**Background**

A children's publisher wants a touch-and-sound board book for children from twelve months. The child turns stiff pages, strokes a soft patch on an animal and presses it to hear that animal's call. Parents complain of books that chatter in a bag, batteries that are hard to change and patches that get picked off.

**Goals**

- Seven picture spreads. Four soft patches, each at least 20 mm across and each with its own sound.
- The first patch can be felt through the shut front cover.
- A press of 1 to 4 N anywhere on a patch starts its sound. The book stays silent when shut and stacked.
- Every spread opens to at least 160 degrees.
- At least 500 plays of 5 seconds from one set of replaceable batteries of a common type.
- No more than 80 dB(A) at 50 cm.

**Constraints**

- Shut, at most 170 x 170 x 25 mm; at most 250 g.
- Free page corners rounded to at least 5 mm.
- Batteries reached only with a tool, and the fastener stays attached to the book or to the battery cover. Nothing stands proud of the back.
- Toy safety rules for under 36 months: no small part or battery comes free after 850 mm drops or under a 90 N pull.
- Used indoors; the patches get wet with saliva and are wiped with a damp cloth.
- 20,000 a year.
- The maker is a book printer and binder with its own printing, laminating, cutting, creasing and gluing lines. It buys from the usual outside trades: plastics moulders and thermoformers, electronics assemblers, metal pressers and wire formers, label and membrane printers, textile converters and hardware dealers.

**Design reasoning**

**What a one-year-old does to it**

The child bends pages, chews corners, drops the book and picks at edges. The worst loads are a 90 N pull on a patch or on the battery cover, and drops from 850 mm. The electronics must share 25 mm of thickness with seven spreads, so thickness decides most of what follows.

**Where the sound goes**

A sound panel beside the pages is easy to wire, but a 54 mm wide module leaves only 116 mm of the 170 mm limit for the pages. I put the module inside a thick back cover instead, so the pages can be 150 mm square.

The button cells set the cover's thickness. From the outside there is 0.4 mm down to the battery door, 2 mm of door, a 3.1 mm cell, 0.1 mm of clearance, 1 mm of housing, a 0.8 mm circuit board, 0.8 mm for the patches' tails and a foam strip, a 1 mm lid and 0.2 mm for tape. That is 9.4 mm, so the core round the module is 8.9 mm thick on the 0.5 mm wrap. The speaker alone would need 8.5 mm.

Solid card for that core would add about 100 g (143 cm³ at 0.7 g/cm³) and break the 250 g limit. The core is foam.

**Pages that are their own hinge**

A wire coil must go round the whole block, so its wires stand proud of the back, and it leaves the wiring to the patches exposed. I use seven folded sheets of 0.2 mm laminated card. Each half is glued to a neighbouring leaf or cover, so the fold is both hinge and binding. A 1 mm board between two half-sheets makes a 1.4 mm leaf.

Fresh folds hold facing pages 0.4 mm apart. The shut book is then 9.9 mm of back, seven folds at 0.8 mm, six boards at 1 mm and 1 mm of front cover: 22.5 mm, or 19.7 mm with the folds pressed flat.

The 0.5 mm wrap is not glued to the folds, nor to either cover within 8 mm of them. It has 39.6 mm between its glue lines. Shut, it needs about 38 mm (8 + 22 + 8). With a spread open flat it needs 16 mm plus the difference in height of the two stacks, which is less. The price is a small tuck of spare card under the open front cover.

**A switch thinner than a page**

A 1.5 mm tact switch under 0.85 mm of fabric needs 1.2 mm more depth than a film key. In four leaves that adds 4.8 mm and gives a 27.3 mm book.

I use a film key: a polyester circuit with two silver combs, a 0.1 mm tape border and a carbon-coated pad. With the fabric the stack is 1.15 mm. It lies in a pocket cut through the 1 mm board, and the pile fills the 26 mm window in the 0.2 mm sheet, ending 0.05 mm below the page. The boards, not the patches, carry a stack of books.

The border is a closed ring, so saliva stays out of the contacts. Two ribs across it keep the pad off the combs until it is pressed.

The fabric is 36 mm across, so 5 mm all round is glued under the sheet and its edge can't be picked. A 90 N pull over that 487 mm² is 0.18 MPa. The cover's 20 x 16 mm window lies wholly over the first patch.

**Getting four signals past the spine**

Each circuit has its own 4 mm tail, so no page holds a wire or a joint. The tails cross the spine side by side at 8 mm pitch, 61 mm from its open ends, out of reach of fingers. They run down behind the folds into stalls in the module, which take their slack, and are heat-sealed to the board. A foam strip under the lid, squeezed from 1 to 0.7 mm, holds the seals down.

**Power in 9.4 mm**

AAA cells are 10.5 mm across. With door, lid and tape they need 14.1 mm where I have 9.4 mm, which makes a 27.2 mm book. One lithium coin cell fits, but speaker peaks of about 70 mA through some 15 ohm cost it 1 V of its 3 V, and a 20 mm lithium cell is the worst kind to swallow. I choose three LR54 alkaline cells in series, 4.5 V, driving a 28 mm, 32 ohm speaker.

Nickel-plated spring strips, 0.15 mm thick, touch each cell's minus pole and the side of its can. The side contact ends in a ramp, so a cell pushed straight in lifts it aside.

**Keeping the cells in**

The door is 33 x 45 mm and 2 mm thick. Four tongues hook one end behind the housing, two of them at the corners, beside the outer cells. Three M2 screws hold the other end, one in the middle and one at each corner. Each thread leaves its nut after 1.5 mm and each screw has 2 mm of float in the door, so they come undone but stay there. Screw heads and slider end 1.1 mm below the back.

With the middle screw alone, I estimate that a 90 N pull over an outer cell opens a 1.4 mm door 4.1 mm. From that door's 1.5 mm deep seat the smallest cell, 2.75 mm thick, passes at 4.25 mm. The corner screws leave a span of 28 mm, pulled 10 mm from the tongues. If half the door's width carries it, the bending moment is 90 x 10 x 18 / 28 = 579 N mm. That puts 79 MPa into a 1.4 mm door, and ABS yields at 40 to 45 MPa. At 2 mm it is 39 MPa, and the door bends about 1.05 mm.

The contacts also bow the door. A 1.4 mm door with one screw, sunk 0.1 mm, would stand about 0.1 mm out beside the outer cells, perhaps 0.25 mm after creep. I sink the door 0.4 mm, so even that one would end 0.05 mm below the back.

**Processes at 20,000 a year**

- Card, foam, fabric, film and tape are cut on steel-rule dies. This asks for one thickness per piece and simple outlines, and in the foam for webs as wide as its 8.9 mm thickness. The spreads and the wrap are then creased.
- Housing, lid and door are moulded in ABS, with walls near 1.2 mm, but 2 mm in the door, and 1 to 3 degrees of draft on most deep faces. A window over each tongue's lip lets the housing come out of a plain two-plate mould.
- The contacts are blanked and bent, with an inside radius of four thicknesses.
- Cells, speaker, slide switch, screws, nuts and leads are bought.

**Order of assembly**

1. Solder the switch into the board; stick circuits, borders and pads together.
2. Put nuts, speaker and contacts in the housing, screw the board down and solder.
3. Seal on the four tails and test every sound. Then weld on the lid with its foam strip.
4. Glue the core to the wrap, seat the module and glue on the liner.
5. Build up spreads, boards, keys and patches from the back, then glue on the front cover.
6. Fit the cells, hook in the door and tighten the three screws.

**Check against the brief**

- Seven spreads, four patches of 20 mm or more, first one felt through the cover: met, at 26 mm.
- Press of 1 to 4 N anywhere: missed at the rim. I estimate 1 to 3 N over the middle and the ribs, but only 0.6 N outside the ribs. The ribs must be widened toward the rim; how far has to be worked out, as it also raises the force over them.
- Silent when stacked: to be tested. As drawn, the pile ends only 0.05 mm below the page, so the fabric's thickness must be held to that.
- Opening of 160 degrees: met; the wrap is long enough for 180.
- 500 plays: to be tested. 2,500 s at an estimated 30 mA takes 21 of 70 mAh, but small cells give less at such a drain. The cells are of a common type, also sold as LR1130.
- 80 dB(A): to be tested; I estimate 75.
- Size: met, about 153 x 150 x 22.5 mm at most; the spine strip stands out furthest when the folds are pressed flat.
- Mass: not shown yet. I estimate 230 g, but the book holds about 236 cm³ of card, which weighs 24 g more for every 0.1 g/cm³ of density. The chosen card must be weighed before release.
- Corners: met, 8 mm.
- Tool-only access and a fastener that stays: met.
- Nothing proud of the back: met. The door is sunk 0.4 mm, and its bowed edges stay at least 0.05 mm below the back after creep.
- Drops: to be tested.
- 90 N pull: to be tested on patches and door. Over an outer cell I estimate that the door opens about 1.2 mm, with 0.1 mm of play at the tongues; the smallest cell passes at 5.15 mm (2.4 mm of seat and 2.75 mm of cell). The stress of 39 MPa is close to the yield of ABS, and a pull at mid-span raises it to 42 MPa (90 x 28 / 4 = 630 N mm). The door therefore needs a stronger plastic, such as polycarbonate, and the test must look for lasting bends too.
- Saliva and wiping: the keys are sealed. The module is open at its sound holes and stalls, so this is to be tested.
- Volume: met by dies and single moulds.

Two more weak spots remain. The tails' printed tracks see 5% strain at their 1 mm bends (0.05 / 1), so their flex life needs a test. The smallest LR54 cells get only about 0.9 N on the minus pole, and as little as 0.5 N on the can after creep. The contacts must be tried with such cells, and given more preload if their resistance is too high.

Two changes are still missing from the model that follows:

- Key border: holds up release, since the brief isn't met without it.
- Battery door, in a stronger plastic: holds up release too, since ABS may yield under the 90 N pull.

design.py (build123d, millimetres) builds the pieces and their assembly, and ends with product, the parts list, where each made piece names the folder of its shop programs. Its other words: bodies: what moves as one, the first standing still; joins: how the copies of a body hold; joints: a tree, each at 0 in the pose drawn; after: joints that move first; holds_by: the pair that keeps a setting, or hand, or load; flexible: thin and springy; cables: drawn only; order: each copy with the way it comes from, and how far; show: about six seconds of the product at work; flexes: a piece that bends as the hinge; slings: cloth or cord fast to two bodies; yearly: how many are made in a year; spec: the ratings, loads, sizes and flows of such a product; turn: leaves its place by turning.

FILE: design.py
"""Touch-and-sound board book, lying open at its first spread."""
from math import cos, radians, sin, tan
from build123d import *

# Book. x runs from the spine to the fore edge; spreads, folds and leaves count from the front cover.
PAGE = 150
CORNER_R = 8
SHEET_T = 0.2  # laminated spread sheet
SPACER_T = 1  # board inside a leaf
WRAP_T = 0.5
LINER_T = 0.5  # board inside each cover
CORE_T = 8.9
FOLD_R = SHEET_T  # fresh folds hold the leaves apart
FOLD_X = 0.5  # the folds end and the boards begin here
SPINE_GAP = 1  # the spine strip is not glued to the folds
JOINT = 8  # nor to the covers this far from the spine, where it is creased to swing away
CREASE_R, BACK_RISE = 1.5 * WRAP_T, 0.4  # the back joint presses this far into the core's edge
TUCK_L, TUCK_ANGLE = 6.5, 50  # the wrap's length for shutting lies in a tuck under the open cover
OPENING = {1: 161.5, 2: 2.5, 3: 1, 4: 0.5, 5: 0.5, 6: 0.5, 7: 0.5}  # degrees at each fold
PEEP_W, PEEP_H, PEEP_ARC_R = 20, 16, 30  # window in the front cover
FUR_D = 26  # window over a patch
PATCH_AT = {1: (96, -29), 2: (70, 40), 3: (110, 10), 5: (65, -45)}  # by leaf, for four sounds

# Sealed film key under each patch: 1 to 3 N bend the carbon-printed pad between the border's ribs onto two combs
PATCH_D, PATCH_T = FUR_D + 10, 0.85  # the pile fills the window, and gives under the page for the glue on its margin
FILM_T = 0.1  # circuit, pad, and the border, which is double-sided tape measured over its glue
RIB_W, RIB_PITCH = 3, 9
TAIL_W, TAIL_R, TAIL_KNEE, TRACK_PITCH = 4, 1, 32, 2  # the circuit's own tail carries its two tracks to the board
HEAD_L, HEAD_W = 5, 7  # its end, heat-sealed onto the board's pads
LANE_PITCH = 8  # the tails cross the spine side by side, over 60 mm from its open ends
LANE = {n: LANE_PITCH * (i - 1.5) for i, n in enumerate(sorted(PATCH_AT, key=lambda n: PATCH_AT[n][1]))}
POCKET_PLAY = 0.5
CLAMP_W, CLAMP_T = 4, 1

# Sound module in the back cover, about the middle cell's axis, with z = 0 on the cover's outside
MODULE = Pos(57, 0, 0)
WALL, DECK_T, DRAFT, PLAY, ROOT_R = 1.2, 1, 3, 0.2, 0.3
TRAY_X, TRAY_L, TRAY_W, TRAY_R = 8, 110, 54, 4
RIM, LID_T, LIP_H = 8.2, 1, 0.8  # the lid ends 0.2 under the core's face, as room for tape
RIDGE_H, RIDGE_W, RIDGE_ANGLE = 0.3, 0.4, 60  # energy director under the lid
STALL_L = 12.5  # room for a tail's slack
PLINTH_X, PLINTH_L, PLINTH_W = -6, 38, 48
DOOR_X, DOOR_L, DOOR_W, DOOR_T, DOOR_R, DOOR_GAP = -7, 33, 45, 2, 2, 0.3
DOOR_Z, TONGUE_PLAY = 0.4, 0.1  # the door is sunk so far into the cover that it stays below it when the contacts bow it
TONGUE_L, TONGUE_W, CORNER_TONGUE_W = 4, 6, 3  # those at the corners keep the door's edges shut over the outer cells
SCREW_X, SCREW_SEAT, SCREW_BOSS_D, SCREW_BOSS_H = -18, 2.7, 7, 3.9
SCREWS = [(SCREW_X, y) for y in (-18, 0, 18)]  # those at the corners keep the door shut over the outer cells
SCREW_L, WAIST_D, WAIST_L = 5, 1.5, 3.2  # captive M2 screw: it leaves the nut after 1.5 of its 2 mm of float
HEAD_HOLE, KEEP_HOLE, TIP_HOLE = 4.4, 1.7, 2.4
NUT_AF, NUT_Z, NUT_BOSS_HOLE = 4, 6.2, 8  # ISO 4032 M2
CELL_D, CELL_H, CELL_PITCH = 11.6, 3.1, 15  # IEC LR54 (LR1130), three in series
WELL_D, NOTCH_L, NOTCH_W = CELL_D + 2 * PLAY, 6, 5  # a nail reaches behind each cell in the notches between the wells
SWITCH_L, SWITCH_W, SWITCH_H, COLLAR_H = 8.5, 3.7, 3.5, 1.5
SWITCH_X, SWITCH_TRAVEL, SWITCH_PITCH, PIN_HOLE = 22.5, 2, 2.5, 0.9
RECESS_L, RECESS_W, RECESS_R = 8, 14, 2  # keeps the slider below the cover's face
SPEAKER_X, SPEAKER_D, SPEAKER_SEAT = 44.5, 28, 3.1
SOUND_D, SOUND_R, SOUND_N = 5, 8.5, 6
GRILLE_D, GRILLE_R = 1.6, 1.5  # three small holes in the housing behind each hole of the cover
BOARD_X, BOARD_L, BOARD_W, BOARD_T, BOARD_Z = -1, 62, 39, 0.8, 6.6
POSTS = [(x, side * CELL_PITCH / 2) for x in (-10.5, 15) for side in (-1, 1)]
POST_D, POST_HOLE, PILOT_D, PILOT_DEPTH = 3.8, 2, 1.35, 3.7  # for 1.7 mm tapping screws
PILLARS, PILLAR_D = [(SPEAKER_X + x, y) for x in (-10, 10) for y in (-18, 18)], 1.6  # under the lid
LEAD_D, SPEAKER_PADS = 0.5, [(22.25, 15.5), (27.75, 15.5)]
STRIP_T, STRIP_R = 0.15, 0.6  # cell contacts; each foot is clamped between a rail of the housing and the board
TANG_L, TANG_W, TANG_H, TANG_HOLE = 1, 0.8, 0.4, 1.1  # and placed by a tang in the board's hole
LEAF_W, LEAF_PIN, LEAF_RAIL, LEAF_ROOT, LEAF_FREE = 5, -12.5, -10.5, -8, 8  # degrees of preload: 1.5 N on the minus pole
TAB_W, TAB_PIN, TAB_RAIL, TAB_ROOT, TAB_ARM, TAB_WINDOW = 3.5, 15.5, 12, 10.7, 4.2, 7
RAMP_L, RAMP_ANGLE, TAB_FREE = 2.4, 45, 14  # degrees of preload: 2.5 N on the can

HALF_FOLD = FOLD_R + SHEET_T
LEAF_FLOOR = -HALF_FOLD - SPACER_T
CORE_TOP = WRAP_T + CORE_T
LEDGE = DOOR_Z + DOOR_T
FLOOR_TOP, DECK_TOP, BOARD_TOP = WRAP_T + WALL, LEDGE + DECK_T, BOARD_Z + BOARD_T
WELL_TOP, SLOPE = BOARD_Z - DECK_T, tan(radians(DRAFT))
DOOR_END = DOOR_X + DOOR_L / 2
TRAY_START = TRAY_X - TRAY_L / 2
STALLS_W = len(LANE) * LANE_PITCH + WALL
HEAD_X = TRAY_START + STALL_L + 2 * WALL + PLAY
CLAMP_X = HEAD_X + HEAD_L / 2
CELLS = [i * CELL_PITCH for i in (-1, 0, 1)]
TONGUES = [(CELL_PITCH, TONGUE_W), (DOOR_W - 2 * DOOR_R, CORNER_TONGUE_W)]  # pitch and width of each pair
LEAF_HOLE_X, TAB_HOLE_X = LEAF_PIN + PLAY, TAB_PIN - PLAY  # set toward the foot, as room for the tang's bend
SWITCH_PINS = [(SWITCH_X, i * SWITCH_PITCH) for i in (-1, 0, 1)]
ON_BASE = (Align.CENTER, Align.CENTER, Align.MIN)
FROM_LEFT = (Align.MIN, Align.CENTER)
FACE_DOWN = Rot(180, 0, 0)

# Each fold's axis, with x along the leaf under it; the leaves stack up from the back cover.
FOLD = {7: Pos(0, 0, CORE_TOP + LINER_T + HALF_FOLD)}
for n in range(6, 0, -1):
    FOLD[n] = FOLD[n + 1] * Rot(0, -OPENING[n + 1], 0) * Pos(0, 0, SPACER_T + 2 * HALF_FOLD)
COVER = FOLD[1] * Rot(0, -OPENING[1], 0)


def page(start=FOLD_X):
    with BuildSketch() as sketch:
        with Locations((start, 0)):
            Rectangle(PAGE - start, PAGE, align=FROM_LEFT)
        fillet(sketch.vertices().group_by(Axis.X)[-1], CORNER_R)
    return sketch.sketch


def peep_window():
    """Three straight sides and a hollow one; it lies over the fur when the book is shut."""
    with BuildSketch() as sketch:
        with BuildLine(Pos(*PATCH_AT[1])):
            w, h = PEEP_W / 2, PEEP_H / 2
            Polyline((-w, -h), (-w, h), (w, h), (w, -h))
            RadiusArc((-w, -h), (w, -h), PEEP_ARC_R)
        make_face()
    return sketch.sketch


def fur_window(n):
    with BuildSketch() as sketch:
        with Locations(PATCH_AT[n]):
            Circle(FUR_D / 2)
    return sketch.sketch


def plinth(play=0):
    """The housing's face round the door and the slider, flush with the cover."""
    with BuildSketch() as sketch:
        with Locations((PLINTH_X, 0)):
            RectangleRounded(PLINTH_L + 2 * play, PLINTH_W + 2 * play, DOOR_R + WALL + play)
        with Locations((SWITCH_X - RECESS_L / 2, 0)):
            RectangleRounded(2 * (RECESS_L + WALL + play), RECESS_W + 2 * (POST_D + play), RECESS_R + WALL + play)
    return sketch.sketch


def back_openings():
    """Cut-out for the housing's plinth, and sound holes"""
    with BuildSketch() as sketch:
        add(MODULE * plinth(POCKET_PLAY))
        with Locations(MODULE * Pos(SPEAKER_X, 0)), PolarLocations(SOUND_R, SOUND_N):
            Circle(SOUND_D / 2)
    return sketch.sketch


def height(plane, x):
    """Of a sloping page above x."""
    return plane.origin.Z + (x - plane.origin.X) * plane.x_dir.Z / plane.x_dir.X


def strip(line, width, thickness):
    """A sheet bent along its middle line."""
    with BuildPart() as sheet:
        with BuildSketch(Plane(line @ 0, x_dir=(0, 1, 0), z_dir=line % 0)):
            Rectangle(width, thickness)
        sweep(path=line)
    return sheet.part


def end_corners(sheet, line):
    """The four short edges at the free ends of a bent sheet."""
    return [sheet.edges().sort_by_distance(line @ end + Vector(0, y))[0] for end in (0, 1) for y in (-PAGE / 2, PAGE / 2)]


def spread_line(n):
    z = HALF_FOLD - SHEET_T / 2
    left = [Vector(x, 0, z).rotate(Axis.Y, -OPENING[n]) for x in (FOLD_X, PAGE)]
    with BuildLine() as line:
        right = Line((PAGE, 0, -z), (FOLD_X, 0, -z))
        TangentArc(right @ 1, left[0], tangent=right % 1)
        Line(*left)
    return line.wire()


def make_spread(n):
    """One sheet gives two facing pages; its fold is their hinge and the book's binding."""
    line = spread_line(n)
    with BuildPart() as spread:
        add(strip(line, PAGE, SHEET_T))
        fillet(end_corners(spread, line), CORNER_R)
        if n in PATCH_AT:
            extrude(fur_window(n), -HALF_FOLD, mode=Mode.SUBTRACT)
        if n == 1:
            extrude(Rot(0, -OPENING[n], 0) * peep_window(), HALF_FOLD, mode=Mode.SUBTRACT)
    return spread.part


def wrap_line():
    """Back, joint, spine, tuck and front, with a crease between each two; it shuts round the folds without pulling on them."""
    sheet = Plane(COVER).offset(HALF_FOLD + WRAP_T / 2)
    joint, tip = (sheet.from_local_coords((x, 0, LINER_T)) for x in (JOINT - 1, PAGE))
    x, z = -SPINE_GAP - WRAP_T / 2, WRAP_T / 2
    top = Vector(x, 0, height(sheet.offset(CREASE_R), x - CREASE_R) + CREASE_R * tan(radians(45 + TUCK_ANGLE / 2)))
    tuck = top - Vector(TUCK_L, 0).rotate(Axis.Y, -TUCK_ANGLE)
    with BuildLine() as line:
        FilletPolyline((PAGE, 0, z), (JOINT, 0, z), (x, 0, z + BACK_RISE), top, tuck, joint, tip, radius=CREASE_R)
    return line.wire()


def make_cover_wrap():
    line = wrap_line()
    with BuildPart() as wrap:
        add(strip(line, PAGE, WRAP_T))
        fillet(end_corners(wrap, line), CORNER_R)
        extrude(back_openings(), WRAP_T, mode=Mode.SUBTRACT)
        extrude(COVER * peep_window(), HALF_FOLD + LINER_T + WRAP_T, mode=Mode.SUBTRACT)
    return wrap.part


def make_cover_board():
    with BuildPart() as board:
        extrude(page(JOINT), LINER_T)
        extrude(peep_window(), LINER_T, mode=Mode.SUBTRACT)
    return board.part


def make_back_liner():
    with BuildPart() as liner:
        extrude(page(), LINER_T)
    return liner.part


def key_path(n, start):
    """The middle of a tail within its leaf, with y = 0 on its lane."""
    with BuildLine() as path:
        FilletPolyline((start, 0), (TAIL_KNEE, 0), Vector(PATCH_AT[n]) - Vector(0, LANE[n]), radius=2 * TAIL_W)
    return path.wire()


def key_outline(n, start, play=0):
    path = key_path(n, start)
    with BuildSketch() as sketch:
        trace(path, TAIL_W + 2 * play)
        with Locations(path @ 1):
            Circle(PATCH_D / 2 + play)
    return sketch.sketch


def make_spacer(n=None):
    with BuildPart() as spacer:
        with BuildSketch():
            add(page())
            if n in PATCH_AT:  # pocket for patch and key, channel for the tail
                add(Pos(0, LANE[n]) * key_outline(n, 0, POCKET_PLAY), mode=Mode.SUBTRACT)
        extrude(amount=SPACER_T)
    return spacer.part


def make_back_core():
    with BuildPart() as core:
        with BuildSketch():
            add(page())
            with Locations(MODULE * Pos(TRAY_X, 0)):  # hollow for the module, mouth for the tails
                RectangleRounded(TRAY_L + 2 * POCKET_PLAY, TRAY_W + 2 * POCKET_PLAY, TRAY_R, mode=Mode.SUBTRACT)
                Rectangle(PAGE, STALLS_W - 2 * WALL, align=(Align.MAX, Align.CENTER), mode=Mode.SUBTRACT)
        extrude(amount=CORE_T)
    return core.part


def make_patch():
    with BuildPart() as patch:
        Cylinder(PATCH_D / 2, PATCH_T, align=ON_BASE)
    return patch.part


def make_shorting_pad():
    with BuildPart() as pad:
        Cylinder(PATCH_D / 2, FILM_T, align=ON_BASE)
    return pad.part


def make_key_border():
    """A closed ring keeps the wet out; air passes round the ends of the ribs, so it needs no vent."""
    with BuildPart() as border:
        with BuildSketch():
            Circle(PATCH_D / 2)
            Circle(FUR_D / 2, mode=Mode.SUBTRACT)
            with Locations((-RIB_W, 0)), GridLocations(0, RIB_PITCH, 1, 2):
                SlotOverall(FUR_D - 2, RIB_W)
        extrude(amount=FILM_T)
    return border.part


def tail_line(n):
    """From the board through a stall, up behind the folds, and into the leaf. It is longest so; turning a page slackens it."""
    floor = Plane(FOLD[n]).offset(LEAF_FLOOR + FILM_T / 2)
    x, z, end = -SPINE_GAP + PLAY, BOARD_TOP + FILM_T / 2, floor.from_local_coords((JOINT, 0))
    with BuildLine(Plane.XZ) as line:
        FilletPolyline((MODULE.position.X + HEAD_X + HEAD_L, z), (x, z), (x, height(floor, x)), (end.X, end.Z), radius=TAIL_R)
    return line.wire()


def make_key_circuit(n):
    """Polyester film with two combs and their tracks printed in silver on the face toward the pad and the board."""
    with BuildPart() as circuit:
        add(strip(tail_line(n), TAIL_W, FILM_T))
        extrude(FOLD[n] * Pos(0, 0, LEAF_FLOOR) * key_outline(n, JOINT), FILM_T)
        with BuildSketch(MODULE * Pos(HEAD_X, 0, BOARD_TOP)):  # the head catches behind the stall's end wall
            Rectangle(HEAD_L, HEAD_W, align=FROM_LEFT)
        extrude(amount=FILM_T)
    return circuit.part


def make_lead_clamp():
    """The lid squeezes this foam by 30% onto the tails' heads, which lie on the board"""
    with BuildPart() as clamp:
        with BuildSketch():
            RectangleRounded(CLAMP_W, STALLS_W, 1)
        extrude(amount=CLAMP_T)
    return clamp.part


def looking_down(z):
    return Plane(Pos(0, 0, z) * FACE_DOWN)


def tray(inset=0):
    with BuildSketch() as sketch, Locations((TRAY_X, 0)):
        RectangleRounded(TRAY_L - 2 * inset, TRAY_W - 2 * inset, TRAY_R - inset)
    return sketch.sketch


def tray_outside():
    with BuildPart() as block:
        extrude(looking_down(RIM) * tray(), RIM - WRAP_T, taper=DRAFT)
    return block.part


def outer_pockets():
    """What opens to the back of the book: seats for door and screw boss, the cells' wells, the slider's recess."""
    with BuildPart() as pockets:
        with BuildSketch():
            with Locations((DOOR_X, 0)):
                RectangleRounded(DOOR_L + 2 * DOOR_GAP, DOOR_W + 2 * DOOR_GAP, DOOR_R + DOOR_GAP)
            with Locations((SWITCH_X, 0)):
                RectangleRounded(RECESS_L, RECESS_W, RECESS_R)
        extrude(amount=LEDGE, taper=DRAFT)
        with Locations(*[(PLAY, y) for y in CELLS]):  # the rim contact holds each cell against its well's far side
            Cone(WELL_D / 2 + WELL_TOP * SLOPE, WELL_D / 2, WELL_TOP, align=ON_BASE)
        with Locations(*SCREWS):
            Cone(SCREW_BOSS_D / 2 + DOOR_GAP + SCREW_BOSS_H * SLOPE, SCREW_BOSS_D / 2 + DOOR_GAP, SCREW_BOSS_H, align=ON_BASE)
        fillet(pockets.edges().group_by(Axis.Z)[-1], ROOT_R)
        with BuildSketch(), Locations((PLAY, 0)), GridLocations(0, CELL_PITCH, 1, 2):
            Rectangle(NOTCH_W + 2 * BOARD_Z * SLOPE, NOTCH_L + 2 * BOARD_Z * SLOPE)
        extrude(amount=BOARD_Z, taper=DRAFT)
    return pockets.part


def make_housing():
    with BuildPart() as housing:
        add(tray_outside())
        extrude(looking_down(RIM) * tray(WALL), RIM - FLOOR_TOP, taper=DRAFT, mode=Mode.SUBTRACT)
        extrude(plinth(), DECK_TOP)
        for places, d, top in (([(PLAY, y) for y in CELLS], WELL_D + 2 * WALL, BOARD_Z), (POSTS, POST_D, BOARD_Z), (PILLARS, PILLAR_D, RIM),
                               (SCREWS, SCREW_BOSS_D + 2 * WALL, SCREW_BOSS_H + DECK_T), (SCREWS, SCREW_BOSS_D, RIM),
                               ([(SPEAKER_X, 0)], SPEAKER_D + 2 * WALL, SPEAKER_SEAT + 1)):  # wells, posts, nut boss, speaker ring
            with Locations(*[(x, y, FLOOR_TOP) for x, y in places]):
                Cone(d / 2 + (top - FLOOR_TOP) * SLOPE, d / 2, top - FLOOR_TOP, align=ON_BASE)
        with BuildSketch(looking_down(BOARD_Z)):
            with Locations((PLAY, 0)):  # walls of the notches
                Rectangle(NOTCH_W + 2 * WALL, 2 * CELL_PITCH)
            for x, width in ((LEAF_RAIL, LEAF_W), (TAB_RAIL, TAB_W)):  # rails under the contacts' feet
                with Locations(*[(x, y) for y in CELLS]):
                    Rectangle(DECK_T, width + 2 * WALL)
            with Locations((CLAMP_X, 0)):  # a rib backs the board's end where the tails are sealed and clamped
                Rectangle(DECK_T, STALLS_W)
        extrude(amount=BOARD_Z - FLOOR_TOP, taper=-1)
        floor, deck = (housing.faces().filter_by_position(Axis.Z, z - 0.01, z + 0.01).filter_by(Plane.XY) for z in (FLOOR_TOP, DECK_TOP))
        fillet(floor.edges() + deck[0].inner_wires().edges(), ROOT_R)
        with BuildSketch(looking_down(RIM)), Locations((TRAY_START + WALL / 2, 0)):  # stalls, open toward the spine
            Rectangle(STALL_L + 1.5 * WALL, STALLS_W, align=FROM_LEFT)
        extrude(amount=RIM - FLOOR_TOP, taper=-1)
        with BuildSketch(looking_down(RIM)), Locations(*[(TRAY_START + WALL, y) for y in LANE.values()]):
            RectangleRounded(2 * STALL_L, LANE_PITCH - WALL, 1)
        extrude(amount=RIM - FLOOR_TOP, taper=1, mode=Mode.SUBTRACT)
        with Locations(*[(HEAD_X - WALL, y, BOARD_TOP) for y in LANE.values()]):  # each tail lies in a notch of the end wall
            Box(3 * WALL, TAIL_W + 2 * PLAY, RIM - BOARD_TOP, align=ON_BASE, mode=Mode.SUBTRACT)
        add(outer_pockets(), mode=Mode.SUBTRACT)
        with Locations((SPEAKER_X, 0, SPEAKER_SEAT)):  # seat for the rim, room for the cone; the lid keeps the speaker in it
            Cylinder(SPEAKER_D / 2 + PLAY, WALL, align=ON_BASE, mode=Mode.SUBTRACT)
            Cylinder(SPEAKER_D / 2 - 1, 2 * (SPEAKER_SEAT - FLOOR_TOP), mode=Mode.SUBTRACT)
            with PolarLocations(SOUND_R, SOUND_N), PolarLocations(GRILLE_R, 3):
                Hole(GRILLE_D / 2)
        for x, length, width, depth in ((TAB_RAIL - (WALL + TAB_WINDOW) / 2, TAB_WINDOW, TAB_W + 1.5, BOARD_Z - LEDGE),
                                        (-3, 11, LEAF_W + 1, DECK_T + ROOT_R),
                                        (TAB_RAIL, WALL, TAB_W + PLAY, STRIP_T), (LEAF_RAIL, WALL, LEAF_W + PLAY, STRIP_T)):
            with BuildSketch(looking_down(BOARD_Z)), Locations(*[(x, y) for y in CELLS]):  # windows and seats for the contacts
                Rectangle(length, width)
            extrude(amount=depth, taper=DRAFT, mode=Mode.SUBTRACT)
        for pitch, width in TONGUES:  # windows for the door's tongues
            with Locations((DOOR_END, 0, LEDGE - TONGUE_PLAY)), GridLocations(0, pitch, 1, 2):
                Box(TONGUE_L + 1, width + 2 * DOOR_GAP, DECK_T + TONGUE_PLAY, align=ON_BASE, mode=Mode.SUBTRACT)
        with Locations((SWITCH_X, 0, LEDGE)):  # a collar round the switch takes side loads off its pins
            Box(SWITCH_W + 2 * (WALL + PLAY), SWITCH_L + 2 * (WALL + PLAY), DECK_T + COLLAR_H, align=ON_BASE)
            Box(SWITCH_W + 2 * PLAY, SWITCH_L + 2 * PLAY, DECK_T + COLLAR_H, align=ON_BASE, mode=Mode.SUBTRACT)
        with BuildSketch(Plane.XY.offset(NUT_Z)), Locations(*SCREWS):  # the lid traps the nuts
            RegularPolygon(NUT_AF / 2 + 0.05, 6, major_radius=False)
        extrude(amount=RIM - NUT_Z, mode=Mode.SUBTRACT)
        with Locations(*[(x, y, NUT_Z) for x, y in SCREWS]):
            Hole(TIP_HOLE / 2, NUT_Z - SCREW_BOSS_H)
        with Locations(*[(x, y, BOARD_Z) for x, y in POSTS]):
            Hole(PILOT_D / 2, PILOT_DEPTH)
    return housing.part

def make_lid():
    """A lip places it in the tray. Ultrasound melts its ridge into the rim and the stalls' walls; the ridge is drawn as moulded."""
    with BuildPart() as lid:
        with BuildSketch(looking_down(RIM)):
            add(tray(WALL + PLAY / 2))
            add(tray(WALL + PLAY / 2 + LID_T), mode=Mode.SUBTRACT)
            with Locations((TRAY_START, 0)):
                Rectangle(STALL_L, STALLS_W + 2 * WALL, mode=Mode.SUBTRACT)
        extrude(amount=LIP_H, taper=DRAFT)
        extrude(Pos(0, 0, RIM) * tray(), LID_T, taper=DRAFT)
        with BuildSketch(looking_down(RIM)):  # the ridge keeps clear of the tails
            add(tray((WALL - RIDGE_W) / 2))
            add(tray((WALL + RIDGE_W) / 2), mode=Mode.SUBTRACT)
            with Locations((TRAY_START, 0)):
                Rectangle(STALL_L, STALLS_W - WALL, mode=Mode.SUBTRACT)
            with Locations((TRAY_START + (WALL - RIDGE_W) / 2, 0)), GridLocations(0, LANE_PITCH, 1, len(LANE) + 1):
                Rectangle(STALL_L + WALL, RIDGE_W, align=FROM_LEFT)
        extrude(amount=RIDGE_H, taper=RIDGE_ANGLE / 2)
    return lid.part

def make_door():
    with BuildPart() as door:
        with BuildSketch(Plane.XY.offset(DOOR_Z)), Locations((DOOR_X, 0)):
            RectangleRounded(DOOR_L, DOOR_W, DOOR_R)
        extrude(amount=DOOR_T)
        for pitch, width in TONGUES:  # the tongues hook behind the plinth
            with Locations((DOOR_END, 0, LEDGE)), GridLocations(0, pitch, 1, 2):
                Box(TONGUE_L, width, DECK_T, align=ON_BASE)
        chamfer(door.edges().filter_by(Axis.Y).group_by(Axis.Z)[-1].group_by(Axis.X)[0], 0.9)  # room for them to swing in
        with BuildSketch(Plane.XY.offset(LEDGE)), Locations(*SCREWS):
            Circle(SCREW_BOSS_D / 2)
        extrude(amount=SCREW_BOSS_H - LEDGE, taper=DRAFT)
        with Locations(*[Pos(*place) * FACE_DOWN for place in SCREWS]):
            CounterBoreHole(KEEP_HOLE / 2, HEAD_HOLE / 2, SCREW_SEAT)
    return door.part


def make_board():
    """The cells feed a voice chip through the slider; a key starts its clip. In the book it lies face down."""
    with BuildPart() as board:
        with BuildSketch(looking_down(BOARD_T)):
            with Locations((BOARD_X, 0)):
                RectangleRounded(BOARD_L, BOARD_W, 2)
            for places, d in ((POSTS, POST_HOLE), (SCREWS, NUT_BOSS_HOLE), (SWITCH_PINS + SPEAKER_PADS, PIN_HOLE),
                              ([(x, y) for x in (LEAF_HOLE_X, TAB_HOLE_X) for y in CELLS], TANG_HOLE)):
                with Locations(*places):
                    Circle(d / 2, mode=Mode.SUBTRACT)
        extrude(amount=BOARD_T)
    return board.part


def contact_line(pin, knee_x, *points):
    """From a tang in the board, along the board to a knee, then through the points."""
    z = BOARD_Z - STRIP_T / 2
    with BuildLine(Plane.XZ) as line:
        FilletPolyline((pin, BOARD_TOP + TANG_H), (pin, z), (knee_x, z), *points, radius=STRIP_R + STRIP_T / 2)
    return line.wire()


def floor_leaf_line():
    """Slopes to the middle of the cell's minus pole, well clear of the can."""
    z = LEDGE + CELL_H + STRIP_T / 2 - 0.03
    return contact_line(LEAF_PIN, LEAF_ROOT, (0, z), (1.5, z + 0.5))


def rim_tab_line():
    """Drops to the well's mouth and ends in a ramp that points inward, so the can lifts it aside and can't jam it."""
    arm, ramp, z = radians(TAB_FREE), radians(TAB_FREE + RAMP_ANGLE), LEDGE + 2 * STRIP_T
    heel = TAB_ROOT - TAB_ARM * cos(arm), z + TAB_ARM * sin(arm)
    return contact_line(TAB_PIN, TAB_ROOT, (TAB_ROOT, z), heel, (heel[0] - RAMP_L * cos(ramp), heel[1] + RAMP_L * sin(ramp)))


def make_contact(line, width):
    with BuildPart() as contact:
        add(strip(line, width, STRIP_T))
        with Locations(line @ 0), GridLocations(0, width + TANG_W, 1, 2):
            Box(2 * TANG_L, width, BOARD_TOP, mode=Mode.SUBTRACT)
    return contact.part


def make_floor_leaf():
    return make_contact(floor_leaf_line(), LEAF_W)


def make_rim_tab():
    return make_contact(rim_tab_line(), TAB_W)


# Bought parts
SPEAKER_TAGS = [(x, -8.9, -3.7) for x in (-1.4, 1.4)]


def make_speaker():
    """Its rim lies on z = 0 and the sound goes to +z."""
    rim, back = SPEAKER_D / 2, SPEAKER_TAGS[0][2] + 0.6
    with BuildPart() as speaker:
        with BuildSketch(Plane.XZ):  # magnet, basket, rim, cone and dome
            Polygon((0, -5), (6.75, -5), (6.75, back), (11.4, back), (11.7, -1.1), (rim, -1.1), (rim, 0),
                    (rim - 2, 0), (rim - 2, -0.4), (5, -1.8), (0, -0.6), align=None)
        revolve(axis=Axis.Z)
        with Locations((0, *SPEAKER_TAGS[0][1:])):  # terminal board
            Box(5, 3.6, 0.6, align=ON_BASE)
    return speaker.part


def make_cell():
    with BuildPart() as cell:
        Cylinder(CELL_D / 2, CELL_H - 0.3, align=ON_BASE)  # the can is plus
        fillet(cell.edges(), 0.3)
        Cylinder(CELL_D / 2 - 1.3, CELL_H, align=ON_BASE)  # minus pole
    return cell.part


def make_switch_body():
    with BuildPart() as body:
        Box(SWITCH_L, SWITCH_W, SWITCH_H, align=ON_BASE)
        with Locations((0, 0, SWITCH_H)):
            Box(2.2 + SWITCH_TRAVEL, 1.7, 2, mode=Mode.SUBTRACT)
        with GridLocations(SWITCH_PITCH, 0, 3, 1):  # pins, clipped after soldering
            Box(0.6, 0.4, 2 * (BOARD_T + TANG_H))
    return body.part


def make_switch_lever():
    with BuildPart() as lever:
        with Locations((-SWITCH_TRAVEL / 2, 0, SWITCH_H - 0.95)):
            Box(2, 1.5, 2.95, align=ON_BASE)
    return lever.part


def make_pan_screw(d, length, head_d, head_h, point):
    with BuildPart() as screw:
        with BuildSketch(Plane.XZ) as section:
            Polygon((0, -length), (point / 2, -length), (d / 2, -length + d - point), (d / 2, 0),
                    (head_d / 2, 0), (head_d / 2, head_h), (0, head_h), align=None)
            fillet(section.vertices().sort_by_distance((head_d, head_h))[0], head_h / 2)
        revolve(axis=Axis.Z)
        with Locations((0, 0, head_h)), PolarLocations(0, 2, angular_range=180):
            Box(d, d / 4, head_h, mode=Mode.SUBTRACT)
    return screw.part


def make_captive_screw():
    """Its thread is driven through the door once; then the waist turns freely there and it can't be lost."""
    with BuildPart() as screw:
        add(make_pan_screw(2, SCREW_L, 4, 1.6, 1.75))
        Cylinder(2, WAIST_L, align=(Align.CENTER, Align.CENTER, Align.MAX), mode=Mode.SUBTRACT)
        Cylinder(WAIST_D / 2, WAIST_L, align=(Align.CENTER, Align.CENTER, Align.MAX))
    return screw.part


def make_nut():
    with BuildPart() as nut:
        with BuildSketch():
            RegularPolygon(NUT_AF / 2, 6, major_radius=False)
        extrude(amount=1.6)
        Hole(1)
    return nut.part


KEY = {n: FOLD[n] * Pos(*place, LEAF_FLOOR) for n, place in PATCH_AT.items()}
SPEAKER = MODULE * Pos(SPEAKER_X, 0, SPEAKER_SEAT) * Rot(0, 0, 60) * FACE_DOWN
SWITCH = MODULE * Pos(SWITCH_X, 0, BOARD_Z) * Rot(0, 0, -90) * FACE_DOWN

if __name__ == "__main__":
    spread, spacer, patch = make_spread(4), make_spacer(), make_patch()
    border, pad, leaf, tab = make_key_border(), make_shorting_pad(), make_floor_leaf(), make_rim_tab()
    cell, board_screw = make_cell(), make_pan_screw(1.7, 4, 3, 0.6, 1.2)
    door_screw, door_nut = make_captive_screw(), make_nut()
    in_leaf = Pos(0, 0, LEAF_FLOOR)
    assembly = Compound(children=[
        Location() * make_cover_wrap(),  # Cover wrap-1
        COVER * Pos(0, 0, HALF_FOLD) * make_cover_board(),  # Cover board-1
        Pos(0, 0, WRAP_T) * make_back_core(),  # Back core-1
        Pos(0, 0, CORE_TOP) * make_back_liner(),  # Back liner-1
        FOLD[1] * make_spread(1),  # Spread 1-1
        FOLD[2] * make_spread(2),  # Spread 2-1
        FOLD[3] * make_spread(3),  # Spread 3-1
        FOLD[4] * spread,  # Spread 4-1
        FOLD[5] * make_spread(5),  # Spread 5-1
        FOLD[6] * spread,  # Spread 6-1
        FOLD[7] * spread,  # Spread 7-1
        FOLD[1] * in_leaf * make_spacer(1),  # Spacer 1-1
        FOLD[2] * in_leaf * make_spacer(2),  # Spacer 2-1
        FOLD[3] * in_leaf * make_spacer(3),  # Spacer 3-1
        FOLD[4] * in_leaf * spacer,  # Spacer 4-1
        FOLD[5] * in_leaf * make_spacer(5),  # Spacer 5-1
        FOLD[6] * in_leaf * spacer,  # Spacer 6-1
        Pos(0, LANE[1]) * make_key_circuit(1),  # Key circuit 1-1
        Pos(0, LANE[2]) * make_key_circuit(2),  # Key circuit 2-1
        Pos(0, LANE[3]) * make_key_circuit(3),  # Key circuit 3-1
        Pos(0, LANE[5]) * make_key_circuit(5),  # Key circuit 5-1
        *[key * Pos(0, 0, FILM_T) * border for key in KEY.values()],  # Key border
        *[key * Pos(0, 0, 2 * FILM_T) * pad for key in KEY.values()],  # Shorting pad
        *[key * Pos(0, 0, 3 * FILM_T) * patch for key in KEY.values()],  # Touch patch
        MODULE * Pos(CLAMP_X, 0, BOARD_TOP + FILM_T) * make_lead_clamp(),  # Lead clamp-1
        MODULE * make_housing(),  # Housing-1
        MODULE * make_lid(),  # Housing lid-1
        MODULE * make_door(),  # Battery door-1
        MODULE * Pos(0, 0, BOARD_TOP) * FACE_DOWN * make_board(),  # Sound board-1
        *[MODULE * Pos(0, y) * leaf for y in CELLS],  # Floor leaf contact
        *[MODULE * Pos(0, y) * tab for y in CELLS],  # Rim contact
        *[MODULE * Pos(0, y, LEDGE) * cell for y in CELLS],  # Coin cell
        SPEAKER * make_speaker(),  # Speaker-1
        SWITCH * make_switch_body(),  # Slide switch body-1
        SWITCH * make_switch_lever(),  # Slide switch lever-1
        *[MODULE * Pos(*post, BOARD_TOP) * board_screw for post in POSTS],  # Board screw
        *[MODULE * Pos(*place, SCREW_SEAT) * FACE_DOWN * door_screw for place in SCREWS],  # Door screw
        *[MODULE * Pos(*place, NUT_Z) * door_nut for place in SCREWS],  # Door nut
    ])


def at(frame, *point):
    return list((frame * Pos(*point)).position)


def speaker_lead(tag, pad):
    """From the speaker's back to a hole in the underside of the board."""
    return {"d": LEAD_D, "finish": "red plastic", "through": [
        ["back", at(SPEAKER, *tag), [-1, 1, 0]],
        ["back", at(MODULE, pad[0] + 1.5, pad[1] - 1.5, BOARD_Z - 2), [-1, 1, 0]],
        ["back", at(MODULE, *pad, BOARD_Z), [0, 0, 1]]]}


def down(*copies):
    return {"put": list(copies), "from": [0, 0, 1], "travel": 30}


def up(*copies):
    return {"put": list(copies), "from": [0, 0, -1], "travel": 15}


def slid_in(copy, frame, lift):
    """From the fore edge, under the keys that lie above it."""
    return {"put": [copy], "path": [list(Plane(frame).z_dir * lift), list(Plane(frame).x_dir * (PAGE + 10))]}


BODY = ["front cover", *[f"leaf {n}" for n in range(1, 7)], "back"]
PLY = ["Cover board-1", *[f"Spacer {n}-1" for n in range(1, 7)], "Back liner-1"]
SPREAD = {n: f"Spread {n}-1" for n in OPENING}
KEY_STACK = {n: [f"Key circuit {n}-1", *[f"{name}-{i}" for name in ("Key border", "Shorting pad", "Touch patch")]]
             for i, n in enumerate(PATCH_AT, 1)}
CONTACTS = [f"{name} contact-{i}" for name in ("Floor leaf", "Rim") for i in (1, 2, 3)]
# Each printed spread has one ground colour
GROUNDS = ["#ebe8ea", "#f0b890", "#e3c3a6", "#b9bd7c", "#cdbb84", "#6db0c4", "#7ab548"]
SWITCH_NAME = "SPDT slide switch, 8.5 x 3.7, 0.5 A"
DOOR_SWING = 35

product = {
    "name": "Touch-and-sound board book, a toy for children from 12 months",
    "yearly": 20000,
    "pieces": {
        "Cover wrap": {"folder": "cover_wrap", "material": "card", "finish": "#9ccbbf card", "flexible": True},
        "Cover board": {"folder": "cover_board", "material": "card", "finish": "#f2efea card"},
        "Back core": {"folder": "back_core", "material": "foam", "finish": "#eceaec foam"},
        "Back liner": {"folder": "back_liner", "material": "card", "finish": "#f2efea card"},
        **{f"Spread {n}": {"folder": f"spread_{n}" if n in PATCH_AT else "spread_plain", "material": "card",
                           "finish": f"{colour} card", "flexible": True} for n, colour in enumerate(GROUNDS, 1)},
        **{f"Spacer {n}": {"folder": f"spacer_{n}" if n in PATCH_AT else "spacer_plain", "material": "card",
                           "finish": "#f2efea card"} for n in range(1, 7)},
        "Touch patch": {"folder": "patch", "material": "fabric", "finish": "#a39a9c fabric"},
        **{f"Key circuit {n}": {"folder": f"key_circuit_{n}", "material": "PET", "finish": "white plastic", "flexible": True} for n in PATCH_AT},
        "Key border": {"folder": "key_border", "material": "PET", "finish": "white plastic"},
        "Shorting pad": {"folder": "shorting_pad", "material": "PET", "finish": "black plastic", "flexible": True},
        "Lead clamp": {"folder": "lead_clamp", "material": "foam", "finish": "white foam"},
        "Housing": {"folder": "housing", "material": "ABS", "finish": "white plastic"},
        "Housing lid": {"folder": "lid", "material": "ABS", "finish": "white plastic"},
        "Battery door": {"folder": "door", "material": "ABS", "finish": "white plastic"},
        "Sound board": {"folder": "board", "material": "FR4"},
        "Floor leaf contact": {"folder": "floor_leaf", "material": "spring steel", "finish": "nickel", "flexible": True},
        "Rim contact": {"folder": "rim_tab", "material": "spring steel", "finish": "nickel", "flexible": True},
        "Coin cell": {"bought": "LR1130 alkaline button cell, 1.5 V, 0.07 Ah", "finish": "steel", "grams": 1.2},
        "Speaker": {"bought": "toy loudspeaker 28 x 5, 32 ohm, 0.25 W", "material": "zinc steel", "finish": "zinc steel", "grams": 5.5},
        "Slide switch body": {"bought": SWITCH_NAME, "material": "zinc steel", "finish": "zinc steel", "grams": 0.24},
        "Slide switch lever": {"bought": SWITCH_NAME, "material": "pom", "finish": "black plastic", "grams": 0.04},
        "Board screw": {"bought": "low pan head tapping screw 1.7 x 4, cross recess", "material": "zinc steel", "finish": "zinc steel",
                        "threads": [{"male": True, "d": 1.7, "pitch": -0.6, "from": [0, 0, 0], "to": [0, 0, -4]}]},
        "Door screw": {"bought": "captive pan head screw M2 x 5, cross recess", "material": "zinc steel", "finish": "zinc steel",
                       "threads": [{"male": True, "d": 2, "pitch": 0.4, "from": [0, 0, -WAIST_L], "to": [0, 0, -SCREW_L]}]},
        "Door nut": {"bought": "ISO4032 M2"},
    },
    # The wrap belongs to both covers, and each spread's left half to the leaf before it
    "bodies": {
        "back": ["Back core-1", PLY[7], SPREAD[7]],
        "front cover": [PLY[0], "Cover wrap-1"],
        **{BODY[n]: [PLY[n], SPREAD[n], *KEY_STACK.get(n, [])] for n in range(1, 7)},
        "slider": ["Slide switch lever-1"],
    },
    # The housing is taped to the wrap, and a patch glued to its spread at the margin; the tails' glue on the board conducts
    "joins": [
        *[["Cover wrap-1", copy, "glue"] for copy in ("Cover board-1", "Back core-1", "Housing-1")],
        ["Back liner-1", "Back core-1", "glue"],
        *[[SPREAD[n], ply, "glue"] for n in SPREAD for ply in PLY[n - 1:n + 1]],
        *[[a, b, "glue"] for n, (circuit, border, pad, patch) in KEY_STACK.items()
          for a, b in ((SPREAD[n + 1], circuit), (circuit, border), (border, pad), (pad, patch), (patch, SPREAD[n]), (circuit, "Sound board-1"))],
        *[[copy, "Sound board-1", "solder"] for copy in (*CONTACTS, "Slide switch body-1")],
        ["Speaker-1", "Housing-1", "glue"], ["Housing lid-1", "Housing-1", "weld"], ["Lead clamp-1", "Housing lid-1", "glue"],
    ],
    # The wrap swings on its creases, and the film tails flex, as straps do
    "slings": [["Cover wrap-1", "back", "front cover"], *[[KEY_STACK[n][0], "back", BODY[n]] for n in PATCH_AT]],
    # A fold has no fixed axis: it springs a little, which holds the cover up, and presses flatter when shut
    # A key's stroke of 0.1 mm is the bending of its pad, and has no joint
    "joints": [
        *[{"name": f"fold {n}", "type": "hinge", "on": BODY[n], "moves": BODY[n - 1], "at": at(FOLD[n], 0, 0, 0),
           "axis": [0, -1, 0], "range": [-OPENING[n], 180 - OPENING[n]], "flexes": SPREAD[n], "holds_by": "hand",
           "after": {f"fold {m}": -OPENING[m] for m in range(1, n)}} for n in FOLD],
        {"name": "power", "type": "slide", "on": "back", "moves": "slider", "at": at(SWITCH, 0, 0, SWITCH_H),
         "axis": [0, -1, 0], "range": [0, SWITCH_TRAVEL], "holds_by": ["Slide switch body-1", "Slide switch lever-1"]},
    ],
    "cables": [*map(speaker_lead, SPEAKER_TAGS, SPEAKER_PADS)],
    # The module is tested with its keys before the lid is welded on; the maker glues the leaves up shut
    "order": [
        {"group": "board", "steps": [{"put": ["Sound board-1"]}, up("Slide switch body-1", "Slide switch lever-1")]},
        *[{"group": f"key {n}", "steps": [{"put": [circuit]}, down(border), down(pad)]} for n, (circuit, border, pad, _) in KEY_STACK.items()],
        {"group": "module", "steps": [{"put": ["Housing-1"]}, down("Door nut-1", "Door nut-2", "Door nut-3"), down("Speaker-1"), down(*CONTACTS), down("@board"),
                                      down(*[f"Board screw-{i}" for i in (1, 2, 3, 4)]), *[down(f"@key {n}") for n in reversed(PATCH_AT)],
                                      slid_in("Lead clamp-1", MODULE, 1), slid_in("Housing lid-1", MODULE, 1.5)]},
        {"put": ["Cover wrap-1"]}, down("Back core-1"), down("@module"), slid_in("Back liner-1", MODULE, 0.1),
        *[step for n in range(6, 0, -1) for step in (slid_in(SPREAD[n + 1], FOLD[n], 0), slid_in(PLY[n], FOLD[n], 0.4),
                                                     *map(down, KEY_STACK.get(n, [])[3:]))],
        down("Cover board-1"), down(SPREAD[1]),
        up("Coin cell-1", "Coin cell-2", "Coin cell-3"),
        {"put": ["Battery door-1"], "turn": {"at": at(MODULE, DOOR_END + DOOR_GAP, 0, DOOR_Z), "axis": [0, -1, 0], "angle": DOOR_SWING},
         "from": [-cos(radians(DOOR_SWING)), 0, -sin(radians(DOOR_SWING))], "travel": 15},
        up("Door screw-1", "Door screw-2", "Door screw-3"),
    ],
    "show": [
        {"move": {"fold 1": -OPENING[1]}, "seconds": 1.2},
        {"move": {"fold 4": 165}, "seconds": 1.2},
        {"move": {"fold 4": 0, "fold 6": 165}, "seconds": 1.2},
        {"move": {"fold 6": 0}, "seconds": 1.2},
        {"move": {"fold 1": 0}, "seconds": 1.2},
    ],
    "spec": {"volts": 4.5, "size": [2 * PAGE, PAGE, None], "grams": 230, "use": "toy", "drop_mm": 850},
}
